A regional transport authority is buying for its depots and municipal repair yards through one tender. They repair brackets, frames and guards in small batches, and trained welders are scarce. They need a collaborative MIG/MAG welding arm on a hand-pushed cart, which a fitter teaches by leading the torch along the seam. The cart brings everything for welding except mains power and a gas cylinder with its regulator and hose.

Work is done on the cart or, for large parts, beside it. The fitter must be able to shift the arm without tools. Welding current must not return through the mains earth or the arm. Depot staff must be able to change a joint's electronics with hand tools while the arm stays assembled. Floors are uneven, and the air carries spatter and grinding dust.

The maker is a mid-sized machinery firm with machining, sheet-metal, welding and assembly shops. Its regular suppliers cover castings, forgings, mouldings, gears, springs, printed parts, electronics and coatings.

| Target or limit | Value |
|---|---|
| Stations a year | 100 |
| Payload at the tool flange, torch included | 5 kg |
| Reach, shoulder axis to flange | at least 850 mm |
| Joint speed | 180°/s |
| Repeatability at the flange | 0.1 mm |
| Drop at the flange if power fails at rest | at most 20 mm |
| Tool interface | ISO 9409-1-50-4-M6 |
| Arm enclosure | IP54 |
| Work surface | at least 850 x 850 mm, 850 to 1,100 mm high, carries 1,500 N |
| Existing clamps | M8 threads, 100 mm apart |
| Length x width, arm parked | at most 2,100 x 1,250 mm |
| Mass without cylinder and work | at most 500 kg |
| Gas cylinder | 40 litres, 220 mm across, 65 kg, held at 0.5 g |
| Welding current; supply | 500 A; 3 x 380 V, 25 kVA |
| Arm supply | 48 V, 350 W mean |
| Cabinet air above room | at most 20 K |

# The design

**What loads the arm**

The worst case is the arm stretched level with 5 kg at its flange. I start with 7 kg of upper arm at 0.30 m, 2.5 kg of forearm at 0.62 m, 5 kg of wrist at 0.84 m and the payload at 0.95 m. The shoulder then carries 9.81 x (2.1 + 1.55 + 4.2 + 4.75) = 124 N m. With the heavier finished joints I expect 138 N m, to be tested.

Six axes let the torch take any angle. Links of 430 and 368.5 mm, with wrist offsets of 113.5 and 107 mm, reach 430 + 368.5 + √(113.5² + 107²) = 954 mm.

**Gearing without backlash**

A planetary reducer with 3 arc minutes of backlash would let the flange move 954 x 0.00087 = 0.83 mm, eight times the limit. I choose hollow strain wave units of 100 to 1. An absolute encoder reads each output: one step of its 19 bits is 0.011 mm at full reach.

Two joint sizes cover six axes.

- **J1** is limited by its base, not its drive, as shown below.
- **J2** needs 138 N m. Its motor gives 1.8 x 100 x 0.8 = 144 N m, and the joint is rated at 140 N m with a 200 N m peak. The margin is thin.
- **J3** needs about 50 N m, so the small joint, rated at 32 N m, would fail. It takes the large one.
- **J4, J5 and J6** need about 21, 14 and 8 N m, even with all 5 kg at the torch clamp. The small motor gives 0.5 x 100 x 0.8 = 40 N m, against a rating of 32 N m.

At 180°/s the motors turn at 3,000 rpm. The large motor's back-EMF is then 41 V, which leaves 7 V of the 48 V rail.

A crossed roller bearing inside each reducer carries the next link. The upper tube is 87 mm outside and 82 mm inside. At J2's peak its plain wall sees 200,000 / 13,600 = 15 MPa, so stiffness matters more than strength.

**Holding still when power fails**

A spring drops a pin between the six spokes of a wheel on each motor shaft. A rigid wheel would pass the rotor's whole shock to the reducer, so the wheel slips between two friction linings. In J2 and J3 it slips at 0.35 x 110 N x 2 x 0.0236 m = 1.8 N m, or 180 N m at the joint before gear losses. That lies above the load. What the losses add is to be tested, but at 80% efficiency it would slip only at 180 / 0.8 = 225 N m, over the reducer's 204 N m peak, so a lighter spring must be sized before release.

At worst the pin lands on a spoke, drops behind it and stops the next one, after 60° at the motor or 0.6° at the joint. J2, J3 and J4 together then let the flange sink 10.0 + 5.5 + 1.6 = 17.1 mm. If the arm fell that far, J2's brake would then slip until it stopped: 0.6° x 138 / (180 - 138) = 2.0°, another 33 mm before gear losses.

That would miss the limit, so the controller's supply has a buffer: 25 A x 48 V for half a second takes 600 J. If the mains fail, the boards drop the pins while the motors still hold, and the controller lowers each joint onto its pin at 2°/s, within 0.3 s. An emergency stop would let the arm fall as far, so there too it is lowered onto its pins before the safety relay cuts the power.

**An arm that moves without tools**

Bolting the foot to the table would need tools at every move. Three switchable magnets on a three-legged aluminium base don't. I count on 1.9 kN from each on the 8 mm work plate, to be tested. Against tipping they hold at least 1.9 kN x 0.235 m = 446 N m.

Turning is the weak side. On an oily plate, with friction of 0.12, they hold 3 x 1,900 x 0.12 x 0.1565 = 107 N m. The controller therefore keeps J1 under 60 N m, and J1's brake has a lighter spring and slips at about 70 N m. With the arm stretched, at about 9.6 kg m², J1 needs half a second to reach full speed. I accept that.

**One cabinet for power, water and work**

The power source is 320 mm wide. At the cabinet's end it would stretch the cart from about 1,840 to 2,160 mm, past the limit. Inside, it stands on its cooler, and the two are 700 mm high. That stack, the frame and the castors put the work surface at 985 mm.

The frame is 40 mm square steel tube with folded sheet round it. If one upper bearer took the whole 1,500 N at mid-span, it would see 1,500 x 856 / 4 / 3,470 = 93 MPa, well within S235. The levelling feet stand 520 mm from the centreline and the plate's long edges 490 mm, so work on those edges can't tip the cart.

The 6 mm cylinder tray sticks out from the floor. With the cylinder's axis 146 mm beyond the floor's edge, it sees 650 x 146 / 1,440 = 66 MPa. Two cradles with straps steady the cylinder.

I put the power source's losses at a tenth of 25 kVA, 2.5 kW. The cooler can add 1.5 kW of the torch's heat. With a filter fan of 550 m³/h these 4 kW would warm the air by 4,000 / 184 = 22 K, past the limit, so the one in the floor moves 700 m³/h: 4,000 / 234 = 17 K. The air leaves through 96 slots at about 2 m/s.

The hand unit can be carried away from the cart, and its emergency stop with it. A second stop, wired in series with the first, is therefore screwed to the top beside the handle. It stands higher than the work plate, so work that overhangs there must keep clear of it. Its two screws are earthed and their heads stand 3 mm above the plate, so they still need plastic caps, or work that touches them could lead welding current into the mains earth.

**Keeping 500 A where it belongs**

The work plate lies on a 3 mm laminate sheet, and its bolts run in insulating bushes. A 95 mm² cable returns the current from the plate. A laminate pad, bushes and ceramic pins part the arm's foot from its base. For work beside the cart, a separate lead with a clamp hangs inside the cylinder end.

**Leads inside, hose outside**

Power and data pass through the hollow shafts and plug into each joint's board in turn. The cable tubes have bores of 19 and 12 mm, so the 34 mm torch hose can't follow. It runs outside, through a clamp on each arm tube. Guards keep the leads off the brake wheels, and ties take strain off the plugs.

**Making a hundred a year**

Six housings and one elbow per arm make 700 castings a year in three shapes. I choose sand-cast A356, each shape round one core, with the seats machined afterwards. Die-casting tools would be spread over only 100 to 300 pieces a year of each. Core corners are rounded and machined faces carry stock.

Tubes, flanges, caps and shafts are turned aluminium. Cabinet sheets, cheeks, brake wheels and retaining plates are laser-cut, and folded where needed. The wire guards have fingers and slanted walls, and are sintered in PA12 without tools. Reducers, motors, encoders, magnets, castors and welding units are bought.

**Assembly and depot repair**

The frame is welded and coated first, then gets its running gear, panels, units, work plate and doors. The magnet base follows. Each joint is built on the bench without its cap and coupled from the foot outward. Leads are threaded, tied and plugged before the caps close.

For repair, three screws free a cap. Under it lie the leads and (except in J6) their bridge, the retaining plate, the encoder and the board, in that order. A flat on the cable tube gives a new encoder the old zero. The encoder's set screw can be reached at only one angle in each turn, so a dead joint must first be pushed there against its slipping brake.

**Check against the brief**

- **Payload, 5 kg:** to be tested. With its centre at the flange, J2 has only about 1% in hand by estimate. With all 5 kg at the torch clamp, 0.21 m further out, J2 needs about 148 N m, over its rating but under its peak. The controller therefore limits its time over 140 N m, and a heat run is to set that time.
- **Reach:** met, 954 mm.
- **Speed, 180°/s:** to be tested under load.
- **Repeatability:** to be tested.
- **Teaching by hand:** to be tested; the joints have no torque sensors and feel the hand through the motor current.
- **Working beside people:** not shown; J2 alone can move the flange at 0.954 x 3.14 = 3 m/s, so contact forces by ISO/TS 15066 have to be measured and the speed limited to suit.
- **Drop:** 17.1 mm by estimate after a mains failure, all of it the pins' free play, since the buffer spares J2 its slip of up to 33 mm; to be tested, as is whether the pins catch at full speed. Missed if the arm's own cable breaks, which still costs the full 50 mm. That calls for a buffer on the arm's side of the cable, yet to be designed.
- **Tool interface:** met; four M6 on a 50 mm circle, spigot 63 h8, recess 31.5 H7.
- **IP54:** to be tested, with spatter on the rubber bands; the joints have gaskets, shaft seals and rubber bands.
- **Work surface:** height and load met, 985 mm and 1,500 N. The plate is 1,000 x 980 mm with cut corners, but arm and feeder occupy much of its rear half, so a clear 850 x 850 mm is missed. Arm and feeder must move to the cylinder end and the top grow by up to 2,100 - 1,840 = 260 mm; layout, mass and the torch's reach to the far corners have to be worked out.
- **Clamps:** met, 81 M8 threads at 100 mm; one holds the welding return, and arm and feeder cover some others.
- **Length and width:** met, about 1,840 x 1,125 mm over hoses and levelling feet; the longer top may take up all of the 2,100 mm.
- **Mass:** to be weighed; 400 to 460 kg by estimate, to which 260 mm more of top and plate add 0.26 x 0.98 x 0.014 x 7,850 = 28 kg, and a longer frame its share.
- **Pushing and uneven floors:** the levelling feet reach 30 mm below the castors; whether that is enough has to be asked of the buyer, and the push for up to 500 + 65 = 565 kg, with the longer top, measured.
- **Cylinder:** the tray is met by calculation, 66 MPa against S235's 235; the thin end panel under the straps' pull is to be tested.
- **Welding current:** met by the source's rating, 500 A; under its cap this takes the power factor named below, and is to be tested.
- **Supply:** met by calculation, 23.4 + 1.5 = 24.9 kVA. Controller and fan take up to 230 x 6.7 = 1.5 kVA, so a source that takes the whole 25 kVA would miss the limit by 6%. I choose one capped at 23.4 kVA, 23,400 / (1.73 x 380) = 36 A behind a 40 A breaker. To give 500 A at 39 V with 2.5 kW of losses, 22 kW in all, it has a power factor of 0.95 and takes 22 / 0.95 = 23.2 kVA. The cap leaves 23.4 x 0.95 - 22 = 0.2 kW for cooler and feeder, which the source also feeds; whether they manage on it has to be worked out.
- **Arm supply:** 48 V met; 350 W mean to be tested.
- **Cabinet air:** 17 K by estimate with the cooler at its full 1.5 kW, 19 K if the fan's 100 W and the arm's 350 W stayed inside too; to be tested with grinding dust in the mat.
- **No tools to shift the arm:** met for two fitters at 16.5 kg each, under ISO 11228-1's 25 kg for ideal lifts, missed for one alone, since arm and base weigh about 33 kg. A fitter alone needs a lifting point for a hoist; where it must hold the folded arm, so that the base hangs level, has to be worked out.
- **Insulated current path:** met by the layout, once the second stop's screws have their caps.
- **Electronics changed in place:** to be tested; pushing a dead J2 round against its brake takes at least 180 / 0.95 = 190 N at the flange, and a dead J3 180 / 0.52 = 346 N. The repair kit therefore still needs a 12 V lead that lifts the pin while the arm is propped.
- **Volume:** 100 a year suits the chosen processes.

A further hazard stays open. The joints have no hard stops, so the controller alone limits travel; stops, or a second independent limit, must be added before release. The model that follows has neither the longer top, with arm and feeder moved, nor the lifting point, nor the caps on the second stop's screws, nor the lighter brake springs, the buffer on the arm's side, the 12 V lead or the travel limits yet; all of these hold up its release.

design.py (build123d, millimetres) builds the pieces and their assembly, and ends with product, the parts list, where each made piece names the folder of its shop programs. Its other words: bodies: what moves as one, the first standing still; joins: how the copies of a body hold; joints: a tree, each at 0 in the pose drawn; stops: copies that meet at the end of a range; couples: gears, screws, belts and cables; cables: drawn only; order: each copy with the way it comes from, and how far; show: about six seconds of the product at work; carries: the load of its use; yearly: how many are made in a year; spec: the ratings, loads, sizes and flows of such a product; drives: what moves each axis; tools: tool points with their payload. Part 1 of 5:

FILE: design.py
"""Collaborative MIG/MAG welding station: a six-axis arm on a magnet base, on an eight-sided cart."""

import math
from collections import defaultdict
from functools import cache
from types import SimpleNamespace

from build123d import *


# Cabinet
LENGTH, WIDTH, CORNER = 1420, 980, 150
END_X, SIDE_Y = LENGTH / 2, WIDTH / 2
FOLD_X, FOLD_Y = END_X - CORNER, SIDE_Y - CORNER
CORNER_FLAT, CORNER_TAB = 45, 40  # red face beside a door or an end panel; tab that is screwed to the end post
BOTTOM, UNDER_TOP = 170, 968
HEIGHT = UNDER_TOP - BOTTOM
SHEET, BEND_R = 1.5, 1.5
FLOOR_T = 3
FLOOR = BOTTOM + FLOOR_T
TOP_T, PLATE_T = 6, 8
INSULATOR_T, BUSH_HOLE, BUSH_FLANGE, BUSH_L, WASHER_T = 3, 10, (16, 2), 16, 1.6  # under the work plate and the arm's foot, and round their bolts
TOP = UNDER_TOP + TOP_T
TABLE = TOP + INSULATOR_T + PLATE_T
HANDLE_X, HANDLE_W = 852, 456
HANDLE_SLOT_X, HANDLE_SLOT = 790, (320, 40)
PLATE_X, PLATE_CORNER = (-375, 625), 55
PLATE_GRID = [(x, y) for x in range(-275, 526, 100) for y in range(-400, 401, 100)]
PLATE_SCREWS = [(x, s * y) for x, y in ((-325, 479), (115, 479), (575, 455)) for s in (-1, 1)] + [(585, 0)]
STOP_SCREWS, STOP_OUT = [(355, 445), (460, 445)], 12.5  # work stops
RETURN_AT, RETURN_WINDOW, RETURN_LUG_T, RETURN_MOUTH = (25, -300), 100, 4, (22, 0, 36)  # the welding return, under a hole of the grid
SHEET_LAP, SHEET_WINDOW, AIR_HOLE = 3, 80, 14  # the insulating sheet beyond the plate's ends and round the lug; holes that keep clear of the feeder's screws
TUBE, POST_WALL, RAIL_WALL, TUBE_R = 40, 3, 2, 4
POST_L, MID_Z = UNDER_TOP - FLOOR, (FLOOR + UNDER_TOP) / 2
DOOR_POST = (FOLD_X - 3 - TUBE / 2, SIDE_Y - SHEET - TUBE / 2)
END_POST = (END_X - SHEET - TUBE / 2, FOLD_Y - CORNER_FLAT + SHEET + TUBE / 2)
SIDE_RAIL_Y, SIDE_RAIL_L = 448, 2 * DOOR_POST[0] - TUBE
CROSS_RAIL_L, END_RAIL_L, BEARER_L = 2 * DOOR_POST[1] - TUBE, 2 * END_POST[1] - TUBE, 2 * SIDE_RAIL_Y - TUBE
RAIL_Z = (FLOOR + TUBE / 2, UNDER_TOP - TUBE / 2)
BEARERS = [(90, RAIL_Z[0]), (-60, RAIL_Z[1]), (250, RAIL_Z[1])]
TAB_Z = (FLOOR + TUBE + 4, UNDER_TOP - TUBE - 4)  # tabs and flanges end between the rails
TAB_SCREW_X, TAB_SCREW_Z = END_X - 29, (MID_Z - 300, MID_Z, MID_Z + 300)
RIVET_NUT = {4: (6, 6.9, 10.5, 4.5), 5: (7, 7.9, 12.5, 5.5)}  # hole, head, length and thread
CLINCH_HOLE = 8.7  # for M6 clinch nuts
END_PANEL_W, FLANGE = 2 * (FOLD_Y - CORNER_FLAT - 1), 18

# Doors
HINGE_X, HINGE_OUT, HINGE_Z = FOLD_X - CORNER_FLAT, 6, (MID_Z - 285, MID_Z + 285)
HINGE_H, HINGE_LEAF, HINGE_T, HINGE_HOLES = 55, 27, 5, (17, 32)
DOOR_X, DOOR_Z = (2, HINGE_X - 1.5), (187, 955)
DOOR_SWING = 103
VENT = (75, 14)
DOOR_VENTS = [(x, z) for x in (120, 257, 394) for z in range(225, 426, 50)]
END_VENTS = [(y, z) for y in (-185, 0, 185) for z in range(225, 476, 50)]
CYLINDER_END_VENTS = [(y, z) for y in (125, 235) for z in range(480, 841, 45)]
WINDOW_AT, WINDOW, WINDOW_R = (257, 682), (358, 392), 40
PANE_T, PANE_LAP = 3, 12
PULL_AT, PULL_PITCH, PULL_OUT = (45, 565), 120, 34
CATCH_X, CATCH_Z, CATCH_PITCH = 50, 940, 36

# Under the cart and at its cylinder end
CASTOR_AT, CASTOR_TURNS = (545, 375), (20, -35, 160, 215)
CASTOR_D, CASTOR_W, CASTOR_H, CASTOR_TRAIL, CASTOR_HUB = 125, 37, 155, 38, 44
CASTOR_PLATE, CASTOR_HOLES = (100, 85, 3), (80, 60)
PAD_T, PAD = BOTTOM - CASTOR_H, (110, 96)
FOOT_AT, LUG_W = (527, 520), 54
LEVELLER_D, LEVELLER_TOP, LEVELLER_HEX = 85, 208, (27, 39)
LOCK_X = 650
TRAY_X, TRAY_Y, TRAY_W, TRAY_T = (-980, -600), -120, 240, 6
CRADLE_Z, CRADLE_W, CRADLE_OUT, CRADLE_H, CRADLE_T, CRADLE_R = (590, 927), 280, 100, 40, 3, 115  # a 40 litre cylinder, 220 across
STRAP_W, STRAP_T, STRAP_AT, STRAP_SLOT, BUCKLE_Y = 20, 1.5, (-22, -23), (5, 22), -90  # the cylinder's straps
INLET_AT, INLET_HOLE, INLET_FLANGE, INLET_PITCH = (205, 345), 60, (106, 110, 6), (77, 85)
MAINS_BOX, BOX_ROOM, INLET_BACK, GLAND_L = (150, 200, 100), 50, 12, 26  # behind the inlet
GROMMETS = {"bundle": (60, 300, 54), "arm": (90, 420, 34), "water": (52, 700, 34)}  # y, z and hole in the end panel
BUNDLE_D, ARM_CABLE_D, WELD_CABLE_D, WATER_D, HAND_LEAD_D = 40, 12, 18, 8, 6
CLIP_X, CLIP_W, CLIP_BAND, CLIP_TAB, CLIP_REACH = -370, 15, 2.3, 1.8, 9  # P-clips on the floor
BUNDLE_Y = 65  # the bundle lies between controller and fan
EARTH_AT, LOCK_WASHER_T, LUG_T, LUG_L, EARTH_D, NUT_H = (-605, 105), 0.7, 1.2, 26, 6, 5.2  # M6 earth stud in the floor
HOOK_Y, HOOK_T, HOOK_W, HOOK_DROP, HOOK_OUT, HOOK_TIP, COIL_R = -130, 6, 20, 70, 112, 25, 140  # the work lead hangs inside the cylinder end
WORK_PLUG_AT, WORK_PLUG_W, WORK_CLAMP_AT, WORK_CLAMP_W = (-647, -75), 34, (-614, -185), 30  # its ends lie on the floor
LEAD_WAY_AT, LEAD_WAY = (230, -365), 54  # for use its plug comes up through the floor, under the power source's work socket

# Units in the cabinet and on its top
SOURCE_AT, SOURCE, COOLER_H = (310, 30), (320, 660, 510), 190
UNIT_EAR = 14  # screw beyond the side of a unit
CONTROLLER_AT, CONTROLLER = (-300, -190), (307, 410, 235)
HAND_UNIT_AT, HAND_UNIT, HAND_MAGNET, STOP_BUTTON_Y = (165, 900), (56, 190, 34), (43, 6), 55  # on the outside of the cylinder end
CART_STOP_AT, CART_STOP, CART_STOP_BASE = (670, -245), (68, 68, 54), (68, 110, 11)  # the second emergency stop, on the top beside the handle
CART_STOP_INNER, CART_STOP_PITCH, CART_STOP_NECK = -14, 90, (15, 12)  # its screws and its lead's neck stand clear of the end rail
FAN_AT, FAN_PLATE, FAN_PITCH, FAN_BORE, FAN_H, FILTER_H = (-105, 255), (330, 3), 312, 212, 100, 25  # in the floor
FILTER_W, FILTER_R, FILTER_WALL = 292, 3, 2  # the standard square cut-out of a 700 m3/h cabinet filter fan
FEEDER_AT, FEEDER_W, FEEDER_Z = (-430, 264), 228, (28, 280)
FEEDER_FOOT_D, FEEDER_FOOT_H, FEEDER_FEET = 32, 8, [(x, y) for x in (-200, 200) for y in (-85, 85)]
FEEDER_THREAD = 12  # M6 inserts in its plastic skid, over the feet
FEEDER_REAR, FEEDER_COVER_Y, FEEDER_FRONT = -260, 92, ((245, 28), (266, 115), (205, 280))
FEEDER_BUMPERS, TRIM_BEVEL = ((14, 32), (16, -12)), 18
SPOOL_AT, SPOOL_COVER_D, SPOOL_Y = (-230, 198), 322, (-129, 0)
EURO_AT, EURO_M, EURO_THREAD, EURO_PLUG_L = (280, -40, 85), 33, 14, 80  # Euro central connector, M33 x 2
PLUG_GUARD_R, PLUG_GUARD_DROOP = 90, 20
SPOOL_Z = (8, 111)  # within its cover

# Magnet base
ARM_AT, BASE_TURN = (106, 255), 24
MAGNET_W, MAGNET_S, MAGNET_H, MAGNET_TOP = 46, (105, 208), 52, 8
MAGNET_SCREW_S, MAGNET_SCREW_Z, MAGNET_THREAD, POLE_SEAM_Y = (128, 172), 28, 12, 9
LEVER_S, LEVER_Z, LEVER_L, LEVER_TURN = 160, 100, 108, -68
CHEEK_T, CHEEK_R, CHEEK_BEND, CHEEK_END, CHEEK_Z = 10, 58, 14, 190, (7, 81)
CHEEK_WINDOW, CHEEK_WINDOW_Z, CHEEK_SCREW_Y = (52, 26), 45, 36
DISC_D, DISC_T = 200, 15
CHEEK_THREAD, DISC_POCKET = 12, (10, 5.5)
FOOT_PIN, FOOT_PIN_ANGLES, FOOT_PIN_DEPTH, FOOT_PIN_PRESS, FOOT_PIN_SLIP = (6, 20), (0, 120), 9, 0.02, 6.05
FOOT_SLOT_L = 8  # for the second pin
FOOT_Z = TABLE + CHEEK_Z[1] + DISC_T + INSULATOR_T

# Arm
SHOULDER_H, UPPER_ARM, FOREARM, WRIST_OFFSET, WRIST_PITCH, FLANGE_OUT = 120, 430, 368.5, 114, 113.5, 107
POSE = (-20, -4, 138, -19, 19, -10)
LIMITS = (360, 175, 175, 175, 360, 360)
RATIO, JOINT_SPEED = 100, 180
FOOT_D, FOOT_H, FOOT_PCD, FOOT_LUG, FOOT_POCKET = 158, 38, 132, 14, 19
FOOT_WASHER_D = 15  # ISO 7092: the bolts are on the welding return, and their washers keep clear of the earthed foot
FOOT_ROOM, FOOT_FLAT, FOOT_PORT_Z, FOOT_BORE = (108, 32), 76, 18, 90
UPPER_TUBE_D, UPPER_TUBE_BORE, UPPER_FLARE = 87, 82, (6, 32)
FORE_TUBE_D, FORE_TUBE_BORE, FORE_FLARES = 70, 65, ((26, 50), (6, 20))
ELBOW_BEND, ELBOW_END, ELBOW_WALL, ELBOW_NECK = (60, 66), 80, 4.5, 3
TOOL_PCD, TOOL_FACE_D, TOOL_RECESS, TOOL_RECESS_DEPTH, TOOL_THREAD, TOOL_DOWEL_DEPTH = 50, 63, 31.5, 6, 10.5, 9  # ISO 9409-1-50-4-M6
TOOL_STEP, TOOL_WEB = 10, 16
TEACH_TOP, TEACH_SEAM, BUTTON_D, BUTTON_HOLE, BUTTON_CLEAR, CAP_DISH, CAP_WALL = 82, 66, 44, 22, 22.4, 1.5, 2

# The two sizes of joint. z runs from the side flange's axis toward the cap
LARGE = SimpleNamespace(
    name="Large", r=61, stub_r=59, face=74, seam=69, band=6, rim=60, top=75, socket_d=106, socket=11, ring_n=16, ring_m=4, ring_l=14, pin=(4, 10),
    skirt_d=116, room_r=56, cap_screw_r=54.5, cap_m=3, boss_d=10, recess_r=58, cap_room_r=49, cap_face_r=46,
    gear=SimpleNamespace(od=115, ft=9, pcd=102, m=4, body=90, depth=27.5, outz=21, l=55.5, bore=29, shaft=35, outd=76, opcd=57, ind=42, ipcd=35.5, grams=(1428, 420, 200), name="strain wave reducer, hollow unit 25 of the high-torque series, 100 to 1, 140 N m mean, 204 N m peak, bore 29"),
    motor=SimpleNamespace(od=85, stack=23, head=5.5, gap_d=63, bore=51, rim=2.2, grams=(291, 170, 191), name="frameless torque motor 85 x 23, bore 51, 48 V, 0.13 N m/A, 1.8 N m rated, 2.6 N m peak, 3000 rpm"),
    bearing=(50, 65, 7), hub_bore=25, hub_screw=30, tube_d=22, tube_bore=19, web=7, gear_screw=16, output_screw=12,
    sleeve_r=47, floor_threads=(10, 10), stub_room=(48, -27, 44), way_x=35.5, guard_x=36.5, pin_r=31, ring_d=56, ring_bore=27, ring_pcd=35.5, post_r=38, board_r=48, encoder_d=42, retainer_r=25,
    plugs={"flange power": (30, -30), "flange second power": (39, -25), "flange bus": (39, -43), "motor": (30, 32), "tube power": (30, 92), "tube second power": (39, 80), "tube bus": (39, 100), "brake": (30, 187), "encoder": (30, 262)},
    clutch_d=43, lining_d=51, spring=(51, 43.4, 0.45, 4, 3.1), rated=140, peak=200)
SMALL = SimpleNamespace(
    name="Small", r=42, stub_r=40, face=52, seam=61.5, band=4.5, rim=44, socket_d=72, socket=9, ring_n=8, ring_m=3, ring_l=10, pin=(3, 6),
    top=65,
    skirt_d=80.4, room_r=38, cap_screw_r=36.5, cap_m=2.5, boss_d=8, recess_r=39.5, cap_room_r=32.5, cap_face_r=29,
    gear=SimpleNamespace(od=80, ft=7, pcd=74, m=3, body=64, depth=28.5, outz=20, l=56.5, bore=19, shaft=24, outd=54, opcd=40, ind=32, ipcd=25.5, grams=(655, 200, 120), name="strain wave reducer, hollow unit 17 with 80 flange, 100 to 1, 39 N m mean, 54 N m peak, bore 19"),
    motor=SimpleNamespace(od=60, stack=10, head=4.5, gap_d=43, bore=33, rim=1.8, grams=(68, 70, 54), name="frameless torque motor 60 x 10, bore 33, 48 V, 0.09 N m/A, 0.5 N m rated, 0.8 N m peak, 4000 rpm"),
    bearing=(35, 47, 7), hub_bore=16.5, hub_screw=20, tube_d=15, tube_bore=12, web=6, gear_screw=12, output_screw=10,
    sleeve_r=None, floor_threads=(7, 6.3), stub_room=(31, -22, 29), way_x=25.5, guard_x=28.2, pin_r=25, ring_d=44, ring_bore=18.5, ring_pcd=24, post_r=32, board_r=36.5, encoder_d=32, retainer_r=18.5,
    plugs={"flange power": (21.5, -30), "flange bus": (30.5, -42), "motor": (21.5, 32), "tube power": (21.5, 92), "tube bus": (30.5, 88), "brake": (21.5, 187), "encoder": (21.5, 262)},
    clutch_d=32.5, lining_d=39, spring=(38.5, 33, 0.4, 3, 2.9), rated=32, peak=54)
ELBOW = SimpleNamespace(stub_r=46, socket_d=82, socket=11, ring_n=8, ring_m=4, ring_l=12, pin=(4, 10))  # coupling of elbow and forearm
GEAR_SCREWS, HUB_SCREWS, WHEEL_SPOKES = 12, 6, 6
SPIGOT_PLAY, KEYWAY_PLAY, BEARING_PRESS, BEARING_SLIP = 0.04, 0.04, 0.01, 0.02  # on the diameter or the width; sockets are gauged to H7 and spigots to g6
COUPLING_PIN_PRESS = 0.02  # the m6 pins' holes are reamed under size
POST_ANGLE, BRAKE_ANGLE, READER_ANGLE, WAY_W = 60, 150, 240, 16
WHEEL_T, RING_T, STANDOFF, BOARD_T, RETAINER_T, ENCODER_T = 2, 2, 10, 1.6, 0.5, 7
RING_SPIGOT, RING_PLAY, READER = 1.5, 0.02, (7, 9, 4)  # the encoder ring's seat on the shaft, and its read head
LEAF_W, LEAF_ROOT, LEAF_PAD_R, LEAF_GAP, RETAINER_ARM_W = 0.8, 3, 2.3, 0.5, 7  # the retaining plate's leaves; its slits are as wide, and a gap stays above and below them
HUB_WALL, SET_SCREW_ANGLE, SET_SCREW_LEAN, SET_SCREW_Z, TUBE_FLAT = 3, 120, 20, -4.3, (0.5, 6)  # of the absolute encoder
CAP_SPIGOT, GASKET_T, BRAKE_STROKE, BRAKE_SCREWS = 3, 0.8, 3.5, ((6.5, -8), (6.5, 8))
RELIEF_STARTS, RELIEF_SWEEP, RELIEF_W, RELIEF_DEPTH = (20, 140, 260), 80, 10, 11
WHEEL_PLAY, LINING_T, PRESSURE_T, CLUTCH_FLAT, CLUTCH_FLAT_ANGLE = 0.3, 0.5, 0.8, 1, 90  # the brake's slip clutch
LIGHT_SPRING = (51, 43.4, 0.5, 3, 2.9)  # J1's wave spring: outside, bore, strip, waves and free height
SHIM_T, SPRING_H, SPRING_INTO = 0.2, 1, 0.3  # the springs work at SPRING_H, and are drawn into the pressure plate
SEAL_WASHER_T, CORE_R = 0.5, 2
MOUTH_R = (2, 0.8)  # of the cable tube, at its collar and at its tail
BAND_STRETCH, GASKET_FREE = 0.022, 1  # the gasket is squeezed to GASKET_T
POWER_PITCH, MOTOR_PITCH, PLUG_PITCH, WIRE_D, LEAD_D = 5, 3.5, 1.25, 2, 0.9  # XT30, MR30 and GH plugs; 1.5 mm2 of torsion-rated strand in ETFE, and signal leads
PLUG_H, WIRE_BEND, LANE, ROW_W = 17.4, 6.5, WIRE_D + 0.1, 7.2  # a mated plug above the board; the leads' bends, their pitch, and a row of them side by side
GUARD_T, GUARD_H, GUARD_PLAY, GUARD_SCREW_Y, GUARD_TIE_AT = 1.5, 4, 1, 13.5, (-3.2, 5.5)  # its tie lies at this y, and so far above the board
BRIDGE_W, BRIDGE_H, BRIDGE_KNEE, TIE_W, TIE_T, TIE_HEAD = 6, 3, 5.5, 2.5, 1, (4.5, 3.5, 4.5)
for j in (LARGE, SMALL):
    j.output = j.band - j.seam  # the reducer's output face, and the end of the housing's skirt
    j.seat = j.output + j.gear.outz
    j.input = j.seat + j.gear.l - j.gear.outz - 1
    j.stack_top = j.input + 2 + j.motor.stack
    j.wall_under = j.stack_top + j.motor.head + 1
    j.clutch = j.wall_under + j.bearing[2]  # the clutch stands on the journal's end and the bearing's inner ring
    j.wall = j.clutch + 1.5
    j.wheel = j.clutch + SHIM_T + SPRING_H + PRESSURE_T + LINING_T
    j.hub_end = j.wheel + WHEEL_T + LINING_T
    j.board = j.wall + STANDOFF
    j.retainer = j.board + BOARD_T + STANDOFF
    j.spigot_end = -j.seam - j.socket
ARM_OFFSET = LARGE.face + LARGE.seam
FORE_OFFSET = WRIST_OFFSET - WRIST_PITCH

# Torch and its bracket, from the middle of the tool flange
BRACKET_DISC_D, BRACKET_DISC_T, BRACKET_W, BRACKET_FOOT, BRACKET_SCREW_X = 70, 10, 20, 16, (-8, 8)
BRACKET_GROOVE, BRACKET_PLAY, TORCH_KEY_D, TORCH_COLLAR = 3, 0.15, 5, (50, 5)
CLAMP_AT, TORCH_LEAN = (168, 122), 15
CLAMP_D, CLAMP_T, CLAMP_TAIL, CLAMP_LUG, CLAMP_SLIT = 62, 22, 75, (46, 24), 2
CLAMP_SCREW_X, PINCH_X, KNEE_T = (-62, -46), 38, 14
TORCH_D, TORCH_Z, NECK_D, NECK_Z, NECK_BEND, NECK_OUT = 44, (-105, 40), 18, 147, 27, 140
NOZZLE_D, NOZZLE_L, GUARD_L, GUARD_BEND = 24, 70, 170, 11
HOSE_D, HOLDER_W, BAND_W, LINER_W, LINER_T = 34, 18, 13, 24, 2
UPPER_HOLDER, FORE_HOLDER = (300, 195, 90), (92.5, 152, 84)  # along the link, angle about it, eye from its axis

PITCH = {2.5: 0.45, 3: 0.5, 4: 0.7, 5: 0.8, 6: 1, 8: 1.25, 16: 2}
CLEAR = {2.5: 2.9, 3: 3.4, 4: 4.5, 5: 5.5, 6: 6.6, 8: 9}
SUNK = {3: 6.72, 4: 8.96, 5: 11.2, 6: 13.44}  # ISO 10642 heads
UP, DOWN = (Align.CENTER, Align.CENTER, Align.MIN), (Align.CENTER, Align.CENTER, Align.MAX)
FLIP = Rot(180, 0, 0)
QUARTERS = ((-1, -1), (1, -1), (1, 1), (-1, 1))


def polar(r, angle):
    return r * math.cos(math.radians(angle)), r * math.sin(math.radians(angle))


def frame(origin, x, z):
    return Plane(origin, x_dir=x, z_dir=z).location


def circle_of(r, count, z=0, start=0):
    """Places on a circle, facing up."""
    return [Pos(*polar(r, start + 360 * k / count), z) for k in range(count)]


def radial(r, z, count):
    """The places of a coupling's screws, facing outward."""
    return [Rot(0, 0, (k + 0.5) * 360 / count) * Pos(r, 0, z) * Rot(0, 90, 0) for k in range(count)]


def grid(dx, dy, z=0):
    return [Pos(sx * dx / 2, sy * dy / 2, z) for sx, sy in QUARTERS]


def outline(points, plane=Plane.XY):
    """A sketch through corners (u, v); a third figure rounds the corner or, if negative, chamfers it."""
    with BuildSketch(plane) as sketch:
        with BuildLine():
            Polyline(*[p[:2] for p in points], close=True)
        make_face()
        for u, v, size in (p for p in points if len(p) > 2):
            corner = sketch.vertices().sort_by_distance((u, v, 0))[0]
            if size > 0:
                fillet(corner, size)
            else:
                chamfer(corner, -size)
    return sketch.sketch


def turned(points):
    """Half a section (radius, z), to be revolved about z."""
    return outline(points, Plane.XZ)


def strip(points, t, r, plane=Plane.XY):
    """The section of a bent sheet that lies to the left of a line of corners, with inner radius r."""
    line = [Vector(*p) for p in points]
    ways = [(b - a).normalized() for a, b in zip(line, line[1:])]
    near, far = [], []
    for p, a, b in zip(line, [ways[0], *ways], [*ways, ways[-1]]):
        q = p + Vector(-a.Y - b.Y, a.X + b.X) * (t / (1 + a.dot(b)))
        turn = a.cross(b).Z
        near.append((p.X, p.Y, r + t * (turn > 0)) if abs(turn) > 1e-6 else (p.X, p.Y))
        far.append((q.X, q.Y, r + t * (turn < 0)) if abs(turn) > 1e-6 else (q.X, q.Y))
    return outline(near + far[::-1], plane)


def holes(places, d, depth):
    with Locations(*places):
        Cylinder(d / 2, depth, align=DOWN, mode=Mode.SUBTRACT)


def tap_drill(m, depth):
    """Diameter and full depth of the drill for a blind thread."""
    return m - PITCH[m], depth + 2 * PITCH[m]


def blind_holes(places, d, depth):
    """With the drill's point."""
    holes(places, d, depth)
    with Locations(*[at * Pos(0, 0, -depth) * FLIP for at in places]):
        Cone(d / 2, 0, 0.3 * d, align=UP, mode=Mode.SUBTRACT)


def tapped(places, m, depth):
    """Blind threads, with the drill's hole under them."""
    holes(places, m, depth)
    blind_holes(places, *tap_drill(m, depth))


def countersunk(places, m, depth):
    with Locations(*[at * Pos(0, 0, 0.3) for at in places]):
        CounterSinkHole(CLEAR[m] / 2, SUNK[m] / 2 + 0.3, depth + 0.3, 90)


def ring(od, bore, z0, z1, mode=Mode.ADD):
    revolve(turned([(bore / 2, z0), (od / 2, z0), (od / 2, z1), (bore / 2, z1)]), Axis.Z, mode=mode)


def block(x, y, z, mode=Mode.ADD):
    with Locations((sum(x) / 2, sum(y) / 2, sum(z) / 2)):
        Box(abs(x[1] - x[0]), abs(y[1] - y[0]), abs(z[1] - z[0]), mode=mode)


# ---------------------------------------------------------------- joints

def side_flange(j):
    """The face of a housing's side flange, looking outward."""
    return frame((j.face, 0, 0), (0, 0, 1), (1, 0, 0))


def coupling_screws(c):
    """The screws round a socket whose mouth is at z = 0."""
    return radial(c.stub_r, -c.socket / 2, c.ring_n)


def coupling_pin(c):
    """Pressed into the socket's wall; the spigot's keyway lets the coupling go together at its zero only."""
    return Pos(c.stub_r, 0, -c.socket / 2) * Rot(0, 90, 0)


def socket_wall(c):
    return c.stub_r - c.socket_d / 2


def socket_holes(c, mouth):
    countersunk([mouth * at for at in coupling_screws(c)], c.ring_m, socket_wall(c) + 1)
    holes([mouth * coupling_pin(c)], c.pin[0] - COUPLING_PIN_PRESS, socket_wall(c) + 1)


def keyway_size(c):
    """To the middle of its round end, width and depth."""
    return c.socket / 2 + 0.5, c.pin[0] + KEYWAY_PLAY, c.pin[1] - socket_wall(c) + 0.5


def keyway(c, z):
    """Open to the spigot's end at z."""
    length, width, depth = keyway_size(c)
    with BuildSketch(Plane((c.socket_d / 2, 0, z), (0, 0, 1), (1, 0, 0))) as sketch:
        SlotCenterToCenter(2 * length, width)
    extrude(sketch.sketch, -depth, mode=Mode.SUBTRACT)


def socket_section(c):
    return [(0, -c.socket), (c.socket_d / 2, -c.socket), (c.socket_d / 2, -0.5), (c.socket_d / 2 + 0.5, 0), (0, 0)]


def spigot_r(c):
    return (c.socket_d - SPIGOT_PLAY) / 2


def spigot_thread(c):
    return c.ring_l - socket_wall(c) + 1.5


def gear_screws(j):
    return circle_of(j.gear.pcd / 2, GEAR_SCREWS, start=15)


def cap_screws(j, z):
    return circle_of(j.cap_screw_r, 3, z)


def posts(j, z):
    return circle_of(j.post_r, 3, z, POST_ANGLE)


def brake_place(j):
    return Rot(0, 0, BRAKE_ANGLE) * Pos(j.pin_r, 0, j.wall)


def ring_screws(j, z):
    return circle_of(j.ring_pcd / 2, 3, z, 30)


def reader_place(j):
    """Over the two tracks on the encoder ring's face, between its screws and its rim."""
    return Rot(0, 0, READER_ANGLE) * Pos((j.ring_d - READER[0]) / 2, 0)


def guard_screws(j, z):
    return [Pos(j.guard_x + GUARD_T / 2, s * GUARD_SCREW_Y, z) for s in (-1, 1)]


def guard_tie(j):
    """The middle of the first row of leads, where it is tied; y points to the finger."""
    return Pos(j.way_x + GUARD_PLAY + GUARD_T + WIRE_D / 2, GUARD_TIE_AT[0], j.board + BOARD_T + GUARD_TIE_AT[1]) * Rot(0, 0, 90)


def bridge_tie(j):
    return Pos(0, 0, j.retainer + RETAINER_T + BRIDGE_H + TIE_W)


def encoder_screws(j, z):
    return circle_of(j.encoder_d / 2 - 3, 2, z, 30)


def housing_skin(j, stock=0):
    """Barrel and side flange, blended."""
    with BuildPart() as skin:
        Cylinder(j.r, 4 * j.r)
        with Locations(side_flange(j) * Pos(0, 0, stock)):
            Cylinder(j.stub_r, j.face + stock, align=DOWN)
        fillet([e for e in skin.edges() if e.geom_type == GeomType.BSPLINE], 3)
        split(bisect_by=Plane.XY.offset(j.rim + stock), keep=Keep.BOTTOM)
        split(bisect_by=Plane.XY.offset(j.output - stock), keep=Keep.TOP)
    return skin.part


def housing_rooms(j, reach=0):
    """What the cores leave: the room under the cap, the pockets round the motor, the side flange's room and the wires' way."""
    r, low, high = j.stub_room
    with BuildPart() as side:
        with BuildSketch(Plane.YZ.offset(0.4 * j.r)) as sketch:
            Circle(r)
            with Locations((0, (low + high) / 2)):
                Rectangle(2 * j.r, high - low, mode=Mode.INTERSECT)
            fillet(sketch.vertices().group_by(Axis.Y)[0], 5)
        extrude(amount=j.face - 0.4 * j.r)
        ring(j.gear.body + 8, 0, j.output, j.wall, Mode.SUBTRACT)
        fillet([e for e in side.edges().filter_by(GeomType.CIRCLE).group_by(Axis.Z)[0]], CORE_R)
    z0, z1 = j.stack_top + 2.5, high - 1
    lean = (j.guard_x - j.way_x) / (j.wall - z0)  # from the windings outward, so that it opens beyond the brake wheel's sweep
    with BuildPart() as way:
        extrude(outline([(j.way_x, z0), (j.face, z0), (j.face, z1), (j.way_x + lean * (z1 - z0), z1)], Plane.XZ), WAY_W / 2, both=True)
        fillet(way.edges() - way.faces().sort_by(Axis.X)[-1].edges(), CORE_R)
    with BuildPart() as rooms:
        with BuildSketch(Plane.XY.offset(j.wall)):
            Circle(j.room_r)
            with PolarLocations(j.cap_screw_r + j.boss_d / 2, 3):
                SlotCenterToCenter(j.boss_d, j.boss_d, mode=Mode.SUBTRACT)
        extrude(amount=j.rim + reach - j.wall)
        if j.sleeve_r:
            with BuildSketch(Plane.XY.offset(j.input)):
                for start in (13, 133, 253):
                    SlotArc(CenterArc((0, 0), (j.sleeve_r + j.room_r) / 2, start, 94, mode=Mode.PRIVATE), j.room_r - j.sleeve_r - 0.4)
            extrude(amount=j.wall - j.input)
            fillet(rooms.edges().group_by(Axis.Z)[0], CORE_R)
        add(side.part)
        add(way.part)
    return rooms.part


def housing_bores(j):
    """Diameter, and z from and to, of the seats that are bored from the output side. The rotor passes through the bearing's."""
    return [(j.skirt_d, j.output, j.seat), (j.gear.body + 0.02, j.seat, j.seat + j.gear.depth + 1), (j.motor.od + 0.06, j.seat, j.stack_top),
            (j.motor.od - 2 * j.motor.rim + 2, j.seat, j.wall_under), (j.bearing[1] + BEARING_SLIP, j.seat, j.wall)]


def housing_lead_ins(j):
    """Diameter and mouth of the seats for reducer and stator."""
    gear, stator = housing_bores(j)[1:3]
    return [gear[:2], (stator[0], gear[2])]


def housing_threads(j):
    """Places, size and depth."""
    return {"reducer": ([Pos(0, 0, j.seat) * at * FLIP for at in gear_screws(j)], j.gear.m, j.gear_screw - j.gear.ft + 1.5), "cap": (cap_screws(j, j.rim - CAP_SPIGOT), j.cap_m, 7),
            "standoffs": (posts(j, j.wall), 3, j.floor_threads[0]), "brake": ([brake_place(j) * Pos(*p) for p in BRAKE_SCREWS], 2.5, j.floor_threads[1]), "wire guard": (guard_screws(j, j.wall), 2.5, 5)}


def housing(j):
    with BuildPart() as part:
        add(housing_skin(j))
        add(housing_rooms(j), mode=Mode.SUBTRACT)
        for d, z0, z1 in housing_bores(j):
            ring(d, 0, z0, z1, Mode.SUBTRACT)
        ring(2 * j.recess_r, 0, j.rim - CAP_SPIGOT, j.rim, Mode.SUBTRACT)
        for d, z, way in [*((d, z, 1) for d, z in housing_lead_ins(j)), (housing_bores(j)[-1][0], j.wall, -1)]:
            revolve(turned([(0, z), (d / 2 + 0.5, z), (d / 2, z + way * 0.5), (0, z + way * 0.5)]), Axis.Z, mode=Mode.SUBTRACT)
        revolve(side_flange(j) * turned(socket_section(j)), Axis.X, mode=Mode.SUBTRACT)
        socket_holes(j, side_flange(j))
        for threads in housing_threads(j).values():
            tapped(*threads)
    return part.part


def cap_head(j):
    """Where the heads of a cap's screws bear."""
    return j.rim - CAP_SPIGOT + 10


def reliefs(z, width=RELIEF_W):
    with BuildSketch(Plane.XY.offset(z)) as sketch:
        for start in RELIEF_STARTS:
            SlotArc(CenterArc((0, 0), SMALL.post_r, start, RELIEF_SWEEP, mode=Mode.PRIVATE), width)
    return sketch.sketch


def cap(j, top, button=False):
    under, face = j.rim + GASKET_T, top - CAP_DISH
    middle = BUTTON_CLEAR / 2 if button else 0
    seam = [(j.r, TEACH_SEAM - 1), (j.r - 0.8, TEACH_SEAM)] * button  # the step under the teach cap's crown
    with BuildPart() as part:
        revolve(turned([(middle, face - CAP_WALL), (j.cap_room_r, face - CAP_WALL, 2), (j.cap_room_r, j.rim - CAP_SPIGOT), (j.recess_r - 0.1, j.rim - CAP_SPIGOT, -0.4), (j.recess_r - 0.1, under),
                        (j.r, under), *seam, (j.r - 1, top, 7), (j.cap_face_r + 4, top), (j.cap_face_r, face), (middle, face)]), Axis.Z)
        if j is SMALL:  # room for the standoffs and the brake, between the screws
            extrude(reliefs(j.rim - CAP_SPIGOT), RELIEF_DEPTH, dir=(0, 0, 1), mode=Mode.SUBTRACT)
        holes(cap_screws(j, top), CLEAR[j.cap_m], top - j.rim + CAP_SPIGOT)
        holes(cap_screws(j, top), 2 * j.cap_m, top - cap_head(j))
    return part.part


def spigot_bore_r(c):
    return c.socket_d / 2 - spigot_thread(c) + 1.5


def output_flange(j):
    """Screwed to the reducer's output; the next link's socket goes over it. Its face is z = 0."""
    g, t, rim = j.gear, j.band + j.socket, spigot_bore_r(j)
    with BuildPart() as part:
        revolve(turned([(j.tube_d / 2, -1.5), (g.shaft / 2 + 1, -1.5), (g.shaft / 2 + 1, 0), (g.outd / 2 + 0.02, 0), (g.outd / 2 + 0.02, 0.7), (g.body / 2 - 2, 0.7), (g.body / 2 - 2, -0.3),
                        (spigot_r(j), -0.3), (spigot_r(j), -t, -0.5), (rim, -t), (rim, -j.web), (j.tube_d / 2, -j.web, -0.3)]), Axis.Z)
        holes(circle_of(g.opcd / 2, GEAR_SCREWS), CLEAR[g.m], j.web)
        holes(radial(j.socket_d / 2, -j.band - j.socket / 2, j.ring_n), j.ring_m, spigot_thread(j) + 1)
        keyway(j, -t)
    return part.part


def cable_tube(j):
    """Turns with the output, guards the wires from the input shaft and drives the absolute encoder; a new encoder finds the old zero on its flat. Both mouths are rounded."""
    r, bore, z0, z1 = j.tube_d / 2 - 0.02, j.tube_bore / 2, j.output - j.web, j.retainer - 1
    with BuildPart() as part:
        revolve(turned([(bore, z0 - 2, MOUTH_R[0]), (r + 1.5, z0 - 2), (r + 1.5, z0), (r, z0), (r, z1, -0.4), (bore, z1, MOUTH_R[1])]), Axis.Z)
        block((j.tube_d / 2 - TUBE_FLAT[0], r), (-r, r), (z1 - TUBE_FLAT[1], z1), Mode.SUBTRACT)
    return part.part


def hub_head(j):
    """Where the heads of the rotor shaft's screws bear."""
    return j.input + j.hub_screw - 4


def shaft_radii(j):
    """Of the pilot, the magnets' seat, the collar and the bearing's journal."""
    return j.gear.bore / 2 - 0.015, j.motor.bore / 2 - 0.02, max(j.motor.bore, j.bearing[0]) / 2 + 1.5, (j.bearing[0] + BEARING_PRESS) / 2


def clutch_flats(j):
    """Three places on the clutch's seat; x points outward."""
    return [Rot(0, 0, CLUTCH_FLAT_ANGLE + 120 * k) * Pos(j.clutch_d / 2 - CLUTCH_FLAT, 0, j.hub_end) for k in range(3)]


def rotor_shaft(j):
    pilot, seat, shoulder, journal = shaft_radii(j)
    bore, z1, z2 = j.hub_bore / 2, j.stack_top + 2, j.wall_under
    spigot, end = (j.ring_bore - RING_PLAY) / 2, j.hub_end + RING_SPIGOT  # centres the encoder ring
    with BuildPart() as part:
        revolve(turned([(bore, j.input - 3), (pilot, j.input - 3, -0.3), (pilot, j.input), (seat, j.input, -0.4), (seat, z1), (shoulder, z1), (shoulder, z2), (journal, z2), (journal, j.clutch, -0.3),
                        (j.clutch_d / 2, j.clutch), (j.clutch_d / 2, j.hub_end, -0.3), (spigot, j.hub_end), (spigot, end, -0.3), (bore, end)]), Axis.Z)
        with Locations(*clutch_flats(j)):
            Box(2 * CLUTCH_FLAT, j.clutch_d / 2, j.hub_end - j.clutch, align=(Align.MIN, Align.CENTER, Align.MAX), mode=Mode.SUBTRACT)
        holes(circle_of(j.gear.ipcd / 2, HUB_SCREWS, j.hub_end), CLEAR[3], j.hub_end - j.input)
        holes(circle_of(j.gear.ipcd / 2, HUB_SCREWS, j.hub_end), 6, j.hub_end - hub_head(j))
        tapped(ring_screws(j, j.hub_end), 2.5, 5.5)
    return part.part


def brake_wheel(j):
    """With the power off, the brake's pin drops between its spokes. It slips between two linings at 1.8 N m (J1: 0.7, small: 0.45), under the reducer's peak.

    Each rotor's slip torque is set on the bench by the shim under its spring: 0.1 changes it by 5%. With 0.25 of lining worn away J2 still holds 160 N m.
    """
    with BuildPart() as part:
        with BuildSketch() as sketch:
            Circle(j.pin_r - 4)
            with PolarLocations(j.pin_r - 4, WHEEL_SPOKES):
                Rectangle(12, 6)
            fillet([v for v in sketch.vertices() if math.hypot(v.X, v.Y) > j.pin_r - 5], 1.5)
            Circle((j.clutch_d + WHEEL_PLAY) / 2, mode=Mode.SUBTRACT)
        extrude(amount=WHEEL_T)
    return part.part


def pressure_plate(j):
    """Turns with the shaft's flats, and passes the spring's force to the lower lining."""
    with BuildPart() as part:
        with BuildSketch() as bore:
            Circle((j.clutch_d + WHEEL_PLAY) / 2)
            RegularPolygon((j.clutch_d + WHEEL_PLAY) / 2 - CLUTCH_FLAT, 3, major_radius=False, rotation=CLUTCH_FLAT_ANGLE + 60, mode=Mode.INTERSECT)
        ring(j.lining_d, 0, 0, PRESSURE_T)
        extrude(bore.sketch, PRESSURE_T, mode=Mode.SUBTRACT)
    return part.part


def leaf_slits(j):
    """Half of the slits that free the retaining plate's square middle, its four leaves and the encoder's two pads."""
    x, y, _ = encoder_screws(j, 0)[0].position
    inner, outer = x - LEAF_W, x + LEAF_W
    root, corner = inner - LEAF_ROOT, outer - LEAF_ROOT / 2
    lines = [[(inner, y), (inner, LEAF_ROOT - outer)],
             [(-root, -inner), (root, -inner), (root, -outer), (corner, -outer), (outer, -corner), (outer, corner), (corner, outer), (LEAF_ROOT - LEAF_W - root, outer)]]
    with BuildSketch() as sketch:
        for a, b in (pair for line in lines for pair in zip(line, line[1:])):
            SlotCenterPoint((Vector(a) + Vector(b)) / 2, b, LEAF_W)
        with Locations((x, y)):
            Circle(LEAF_PAD_R + LEAF_W)
            Circle(LEAF_PAD_R, mode=Mode.SUBTRACT)
            Rectangle(LEAF_W, y, align=(Align.CENTER, Align.MAX), mode=Mode.SUBTRACT)
    return sketch.sketch


def retaining_plate(j):
    """Keeps the absolute encoder from turning, with 350 N m/rad (small: 210). Two pairs of leaves, square to each other, follow 0.1 of run-out with 1 N (small: 3 N)."""
    slits = leaf_slits(j)
    with BuildPart() as part:
        with BuildSketch():
            Circle(j.retainer_r)
            with PolarLocations(j.post_r / 2, 3, POST_ANGLE):
                SlotCenterToCenter(j.post_r, RETAINER_ARM_W)
            Circle(j.tube_bore / 2 + 0.5, mode=Mode.SUBTRACT)
            with PolarLocations(0, 2):
                add(slits, mode=Mode.SUBTRACT)
        extrude(amount=RETAINER_T)
        holes(posts(j, RETAINER_T), CLEAR[3], RETAINER_T)
        holes(encoder_screws(j, RETAINER_T), CLEAR[2.5], RETAINER_T)
    return part.part


def tie_finger(at, z):
    """Rises from z beside the leads that are tied at this place; its head keeps the tie on."""
    face, back, foot, neck = WIRE_D / 2, WIRE_D / 2 + GUARD_T, z - at.position.Z, TIE_W / 2 + 0.25
    extrude(at * outline([(face, foot), (back, foot), (back, neck), (back + 0.7, neck), (back + 0.7, neck + GUARD_T), (face, neck + GUARD_T, 1)], Plane.YZ), ROW_W / 2, both=True)


def wire_guard(j):
    """A wall between the brake wheel and the wires' way, which goes on through the board's notch. The leads from the side flange are tied to its finger."""
    line = [(j.guard_x, j.wall + GUARD_H), (j.way_x + GUARD_PLAY, j.board - 1), (j.way_x + GUARD_PLAY, guard_tie(j).position.Z - TIE_W)]
    with BuildPart() as part:
        with Locations(*guard_screws(j, j.wall)):
            Cylinder(3, GUARD_H, align=UP)
        block((j.guard_x, j.guard_x + GUARD_T), (-GUARD_SCREW_Y, GUARD_SCREW_Y), (j.wall, j.wall + GUARD_H))
        extrude(outline(line + [(x + GUARD_T, z) for x, z in line[::-1]], Plane.XZ), WAY_W / 2 - GUARD_PLAY, both=True)
        tie_finger(guard_tie(j), line[-1][1])
        holes(guard_screws(j, j.wall + GUARD_H), CLEAR[2.5], GUARD_H)
    return part.part


def wire_bridge(j):
    """Stands on two posts, clear of the leaves. Its tie holds the leads in the middle of the turning tube, and keeps their weight and twist off the plugs."""
    z = j.retainer + RETAINER_T
    with BuildPart() as part:
        with BuildSketch(Plane.XY.offset(z + LEAF_GAP)):
            for post in posts(j, 0)[:2]:
                SlotCenterPoint((post.position + Vector(0, BRIDGE_KNEE)) / 2, post.position, BRIDGE_W)
        extrude(amount=BRIDGE_H - LEAF_GAP)
        with Locations(*posts(j, z)[:2]):
            Cylinder(RETAINER_ARM_W / 2, BRIDGE_H, align=UP)
        block((-ROW_W / 2, ROW_W / 2), (WIRE_D / 2, BRIDGE_KNEE + 1), (z + LEAF_GAP, z + BRIDGE_H))
        tie_finger(bridge_tie(j), z + BRIDGE_H)
        holes(posts(j, z + BRIDGE_H)[:2], CLEAR[3], BRIDGE_H)
    return part.part


def driver_board(j):
    with BuildPart() as part:
        with BuildSketch() as sketch:
            Circle(j.board_r)
            with Locations(Pos(j.way_x + 20, 0)):
                RectangleRounded(40, WAY_W, 1.5, mode=Mode.SUBTRACT)
            with Locations(Rot(0, 0, BRAKE_ANGLE) * Pos(j.pin_r + 14, 0)):
                RectangleRounded(40, 12.5, 1.5, mode=Mode.SUBTRACT)
            with PolarLocations(j.cap_screw_r, 3):
                Circle(j.boss_d / 2 + 1.4, mode=Mode.SUBTRACT)
            Circle(j.tube_d / 2 + 1, mode=Mode.SUBTRACT)
        extrude(amount=BOARD_T)
        holes(posts(j, BOARD_T), 3.2, BOARD_T)
    return part.part


def plug_place(j, name):
    """A connector on the board; its pins lie along its own x."""
    r, angle = j.plugs[name]
    return Rot(0, 0, angle) * Pos(r, 0, 0) * Rot(0, 0, 90)


# Bought parts of a joint

def reducer_housing(g):
    with BuildPart() as part:
        revolve(turned([(g.shaft / 2 + 0.45, -g.depth), (g.body / 2, -g.depth, -0.8), (g.body / 2, 0), (g.od / 2, 0), (g.od / 2, g.ft), (g.body / 2, g.ft), (g.body / 2, g.outz - 1, -0.8),
                        (g.outd / 2 + 0.45, g.outz - 1), (g.outd / 2 + 0.45, 2), (g.shaft / 2 + 0.45, 2)]), Axis.Z)
        holes(circle_of(g.pcd / 2, GEAR_SCREWS, g.ft, 15), g.m + 0.5, g.ft)
    return part.part


def reducer_output(g):
    with BuildPart() as part:
        revolve(turned([(g.shaft / 2 + 0.45, 2.3), (g.outd / 2, 2.3), (g.outd / 2, g.outz, -0.2), (g.shaft / 2 + 0.45, g.outz)]), Axis.Z)
        holes(circle_of(g.opcd / 2, GEAR_SCREWS, g.outz), g.m, 1.5 * g.m)
    return part.part


def reducer_input(g):
    low = g.outz + 1 - g.l
    with BuildPart() as part:
        revolve(turned([(g.bore / 2, low), (g.ind / 2, low), (g.ind / 2, -g.depth - 0.4), (g.shaft / 2, -g.depth - 0.4), (g.shaft / 2, g.outz + 1, -0.5), (g.bore / 2, g.outz + 1)]), Axis.Z)
        holes([at * FLIP for at in circle_of(g.ipcd / 2, HUB_SCREWS, low)], 3, 4.5)
    return part.part


def stator(m):
    with BuildPart() as part:
        ring(m.od, m.gap_d, 0, m.stack)
        with PolarLocations(m.gap_d / 2, 18):
            Box(2.4, 1.2, m.stack, align=UP, mode=Mode.SUBTRACT)
    return part.part


def windings(m):
    outer, inner = m.od / 2 - m.rim, m.gap_d / 2 + 1.3
    with BuildPart() as part:
        for z, way in ((0, -1), (m.stack, 1)):
            revolve(turned([(inner, z), (outer, z), (outer, z + way * m.head, -1), (inner, z + way * m.head, -1)]), Axis.Z)
    return part.part


def magnet_rotor(m):
    with BuildPart() as part:
        ring(m.gap_d - 1.2, m.bore, -2, m.stack + 2)
        with PolarLocations(m.gap_d / 2 - 0.6, 20):
            Box(4, 0.5, 4 * m.stack, mode=Mode.SUBTRACT)
    return part.part


def plain_ring(od, bore, t):
    with BuildPart() as part:
        ring(od, bore, 0, t)
    return part.part


def bearing_ring(j, outer):
    (bore, od, t), middle = j.bearing, sum(j.bearing[:2]) / 4 - 0.95
    edge, race = (od / 2, middle + 0.05) if outer else (bore / 2, middle - 0.05)
    with BuildPart() as part:
        revolve(turned([(race, 0), (edge, 0, -0.3), (edge, t, -0.3), (race, t)]), Axis.Z)
        with Locations((0, 0, t / 2)):
            Torus((bore + od) / 4, (od - bore) / 8 + 0.03 * outer, mode=Mode.SUBTRACT if outer else Mode.ADD)
    return part.part


def encoder_ring(j):
    with BuildPart() as part:
        ring(j.ring_d, j.ring_bore, 0, RING_T)
        holes(ring_screws(j, RING_T), CLEAR[2.5], RING_T)
    return part.part


def clutch_spring(od, bore, t, waves, free):
    """A split wave spring, squeezed by about 2 from its free height: 110 N at 53 N/mm (J1: 43 N at 23 N/mm; small: 37 N at 19 N/mm)."""
    rise = (SPRING_H + SPRING_INTO - t) / 2
    rim = lambda d: Edge.make_spline([(*polar(d / 2, angle), rise - polar(rise, waves * angle)[0]) for angle in range(5, 360, 5)])
    with BuildPart() as part:
        extrude(Face.make_surface_from_curves(rim(bore), rim(od)), t, dir=(0, 0, 1))
    return part.part


def cable_tie(rows):
    """Drawn tight round a finger and so many rows of leads, with its tail cut off."""
    x, near, far = ROW_W / 2, WIRE_D / 2 + GUARD_T, -WIRE_D / 2 - (rows - 1) * LANE
    with BuildPart() as part:
        extrude(outline([(s * (x + TIE_T), *p) for s in (-1, 1) for p in ((far - TIE_T, TIE_T + WIRE_D / 2), (near + TIE_T, TIE_T))[::s]]), TIE_W / 2, both=True)
        extrude(outline([(s * x, *p) for s in (-1, 1) for p in ((far, WIRE_D / 2), (near,))[::s]]), TIE_W / 2, both=True, mode=Mode.SUBTRACT)
        with Locations((0, near + TIE_T + TIE_HEAD[1] / 2)):
            Box(*TIE_HEAD)
    return part.part


def clutch_lining(j):
    return plain_ring(j.lining_d, j.clutch_d + WHEEL_PLAY, LINING_T)


def set_screw_place(j, out):
    """So far out from the tip of the screw, which bites into the tube's flat. It leans, so that a straight driver passes over the housing's rim."""
    tip = j.tube_d / 2 - TUBE_FLAT[0] + polar(1.1, SET_SCREW_LEAN)[1]
    return Rot(0, 0, SET_SCREW_ANGLE) * Pos(tip, 0, SET_SCREW_Z) * Rot(0, 90 - SET_SCREW_LEAN, 0) * Pos(0, 0, out)


def encoder_case(j):
    with BuildPart() as part:
        ring(j.encoder_d, j.tube_d + 2 * HUB_WALL + 0.2, -ENCODER_T, -LEAF_GAP)
        with Locations(*encoder_screws(j, 0)):  # only these bosses touch the retaining plate
            Cylinder(LEAF_PAD_R, LEAF_GAP, align=DOWN)
        holes(encoder_screws(j, 0), 2.5, 5)
        holes([set_screw_place(j, j.encoder_d / 2)], CLEAR[3], j.encoder_d / 2)  # the driver's way to the set screw
    return part.part


def encoder_hub(j):
    """A set screw holds it on the cable tube, so that encoder and board come off under the cap. It is locked at 0.1 N m, which the tube's wall bears."""
    with BuildPart() as part:
        ring(j.tube_d + 2 * HUB_WALL, j.tube_d, -ENCODER_T, -LEAF_GAP)
        holes([set_screw_place(j, 2 * HUB_WALL)], 3, 2 * HUB_WALL + 1)
    return part.part


def sealing_band(j):
    """Stretched onto the spigot, it covers the seam to a running gap of 0.3; the reducer's own shaft seals close the joint."""
    bore = spigot_r(j) * (1 - BAND_STRETCH)
    with BuildPart() as part:
        revolve(turned([(bore, 0), (j.stub_r + 1, 0, 0.8), (j.stub_r + 1, j.band - 0.3, 0.8), (bore, j.band - 0.3)]), Axis.Z)
    return part.part


@cache
def make_encoder_reader():
    with BuildPart() as part:
        Box(*READER, align=DOWN)
    return part.part


@cache
def make_brake_solenoid():
    with BuildPart() as part:
        block((3, 10), (-11, 11), (0, 2.5))
        block((3, 8), (-5, 5), (0, 20))
        block((-5, 8), (-5, 5), (7, 20))
        ring(4.1, 0, 7, 17, Mode.SUBTRACT)
        ring(6.1, 0, 12.5, 17, Mode.SUBTRACT)
        holes([Pos(*p, 2.5) for p in BRAKE_SCREWS], CLEAR[2.5], 2.5)
    return part.part


@cache
def make_brake_pin():
    with BuildPart() as part:
        ring(4, 0, 4, 17)
        ring(6, 0, 12.5 + BRAKE_STROKE, 17)
    return part.part


@cache
def make_standoff():
    with BuildPart() as part:
        with BuildSketch():
            RegularPolygon(2.75, 6, major_radius=False)
        extrude(amount=STANDOFF)
        Cylinder(1.5, 6, align=DOWN)
        holes([Pos(0, 0, STANDOFF)], 3, 7)
    return part.part

@cache
def make_teach_button():
    with BuildPart() as part:
        revolve(turned([(0, -14), (BUTTON_HOLE / 2, -14), (BUTTON_HOLE / 2, 0), (BUTTON_D / 2, 0), (BUTTON_D / 2, 2, 1), (13, 2), (13, 1), (12, 1), (12, 3, 1), (0, 3)]), Axis.Z)
    return part.part


@cache
def make_large_housing():
    return housing(LARGE)


@cache
def make_large_cap():
    return cap(LARGE, LARGE.top)


@cache
def make_large_output_flange():
    return output_flange(LARGE)


@cache
def make_large_cable_tube():
    return cable_tube(LARGE)


@cache
def make_large_rotor_shaft():
    return rotor_shaft(LARGE)


@cache
def make_large_brake_wheel():
    return brake_wheel(LARGE)


@cache
def make_large_retaining_plate():
    return retaining_plate(LARGE)


@cache
def make_large_wire_guard():
    return wire_guard(LARGE)


@cache
def make_large_wire_bridge():
    return wire_bridge(LARGE)


@cache
def make_large_cable_tie():
    return cable_tie(rows=2)


@cache
def make_large_driver_board():
    return driver_board(LARGE)


@cache
def make_large_reducer():
    return reducer_housing(LARGE.gear)


@cache
def make_large_reducer_output():
    return reducer_output(LARGE.gear)


@cache
def make_large_reducer_input():
    return reducer_input(LARGE.gear)


@cache
def make_large_stator():
    return stator(LARGE.motor)


@cache
def make_large_windings():
    return windings(LARGE.motor)


@cache
def make_large_rotor():
    return magnet_rotor(LARGE.motor)


@cache
def make_large_bearing_outer_ring():
    return bearing_ring(LARGE, outer=True)


@cache
def make_large_bearing_inner_ring():
    return bearing_ring(LARGE, outer=False)


@cache
def make_large_encoder_ring():
    return encoder_ring(LARGE)


@cache
def make_large_clutch_spring():
    return clutch_spring(*LARGE.spring)


@cache
def make_large_clutch_shim():
    return plain_ring(*LARGE.spring[:2], SHIM_T)


@cache
def make_large_clutch_lining():
    return clutch_lining(LARGE)


@cache
def make_large_pressure_plate():
    return pressure_plate(LARGE)


@cache
def make_large_sealing_washer():
    return plain_ring(2 * LARGE.cap_m - 0.2, LARGE.cap_m + 0.1, SEAL_WASHER_T)


@cache
def make_large_absolute_encoder():
    return encoder_case(LARGE)


@cache
def make_large_absolute_encoder_hub():
    return encoder_hub(LARGE)


@cache
def make_large_sealing_band():
    return sealing_band(LARGE)


@cache
def make_large_cap_gasket():
    return plain_ring(2 * LARGE.r, 2 * LARGE.recess_r, GASKET_FREE)


@cache
def make_small_housing():
    return housing(SMALL)


@cache
def make_small_cap():
    return cap(SMALL, SMALL.top)


@cache
def make_small_output_flange():
    return output_flange(SMALL)


@cache
def make_small_cable_tube():
    return cable_tube(SMALL)


@cache
def make_small_rotor_shaft():
    return rotor_shaft(SMALL)


@cache
def make_small_brake_wheel():
    return brake_wheel(SMALL)


@cache
def make_small_retaining_plate():
    return retaining_plate(SMALL)


@cache
def make_small_wire_guard():
    return wire_guard(SMALL)


@cache
def make_small_wire_bridge():
    return wire_bridge(SMALL)


@cache
def make_small_cable_tie():
    return cable_tie(rows=1)


@cache
def make_small_driver_board():
    return driver_board(SMALL)


@cache
def make_small_reducer():
    return reducer_housing(SMALL.gear)


@cache
def make_small_reducer_output():
    return reducer_output(SMALL.gear)


@cache
def make_small_reducer_input():
    return reducer_input(SMALL.gear)


@cache
def make_small_stator():
    return stator(SMALL.motor)


@cache
def make_small_windings():
    return windings(SMALL.motor)


@cache
def make_small_rotor():
    return magnet_rotor(SMALL.motor)


@cache
def make_small_bearing_outer_ring():
    return bearing_ring(SMALL, outer=True)


@cache
def make_small_bearing_inner_ring():
    return bearing_ring(SMALL, outer=False)


@cache
def make_small_encoder_ring():
    return encoder_ring(SMALL)


@cache
def make_small_clutch_spring():
    return clutch_spring(*SMALL.spring)


@cache
def make_small_clutch_shim():
    return plain_ring(*SMALL.spring[:2], SHIM_T)


@cache
def make_small_clutch_lining():
    return clutch_lining(SMALL)


@cache
def make_small_pressure_plate():
    return pressure_plate(SMALL)


@cache
def make_small_sealing_washer():
    return plain_ring(2 * SMALL.cap_m - 0.2, SMALL.cap_m + 0.1, SEAL_WASHER_T)


@cache
def make_small_absolute_encoder():
    return encoder_case(SMALL)


@cache
def make_small_absolute_encoder_hub():
    return encoder_hub(SMALL)


@cache
def make_small_sealing_band():
    return sealing_band(SMALL)


@cache
def make_small_cap_gasket():
    return plain_ring(2 * SMALL.r, 2 * SMALL.recess_r, GASKET_FREE)


@cache
def make_light_clutch_spring():
    return clutch_spring(*LIGHT_SPRING)


@cache
def make_teach_cap():
    return cap(SMALL, TEACH_TOP, button=True)


# ---------------------------------------------------------------- links

FOOT_NECK = SHOULDER_H - LARGE.seam
FOOT_BOLTS = circle_of(FOOT_PCD / 2, 4, start=45)
FOOT_PINS = [Pos(*polar(FOOT_PCD / 2, angle)) for angle in FOOT_PIN_ANGLES]
FOOT_PORTS = [Rot(0, 0, a) * frame((FOOT_FLAT, 0, FOOT_PORT_Z), (0, 0, 1), (1, 0, 0)) for a in (180, 270)]
PORT_M, PORT_PITCH = 20, 1.5
SOCKET_CLAMP = (17, 28)  # grips the leads behind the socket's contacts: diameter, and its end


def foot_slot():
    """The first pin's hole places the foot. The second pin's slot points at that hole, and only keeps the foot from turning."""
    first, second = (at.position for at in FOOT_PINS)
    with BuildSketch(Plane(second, x_dir=second - first, z_dir=(0, 0, 1))) as sketch:
        SlotOverall(FOOT_SLOT_L, FOOT_PIN_SLIP)
    return sketch.sketch
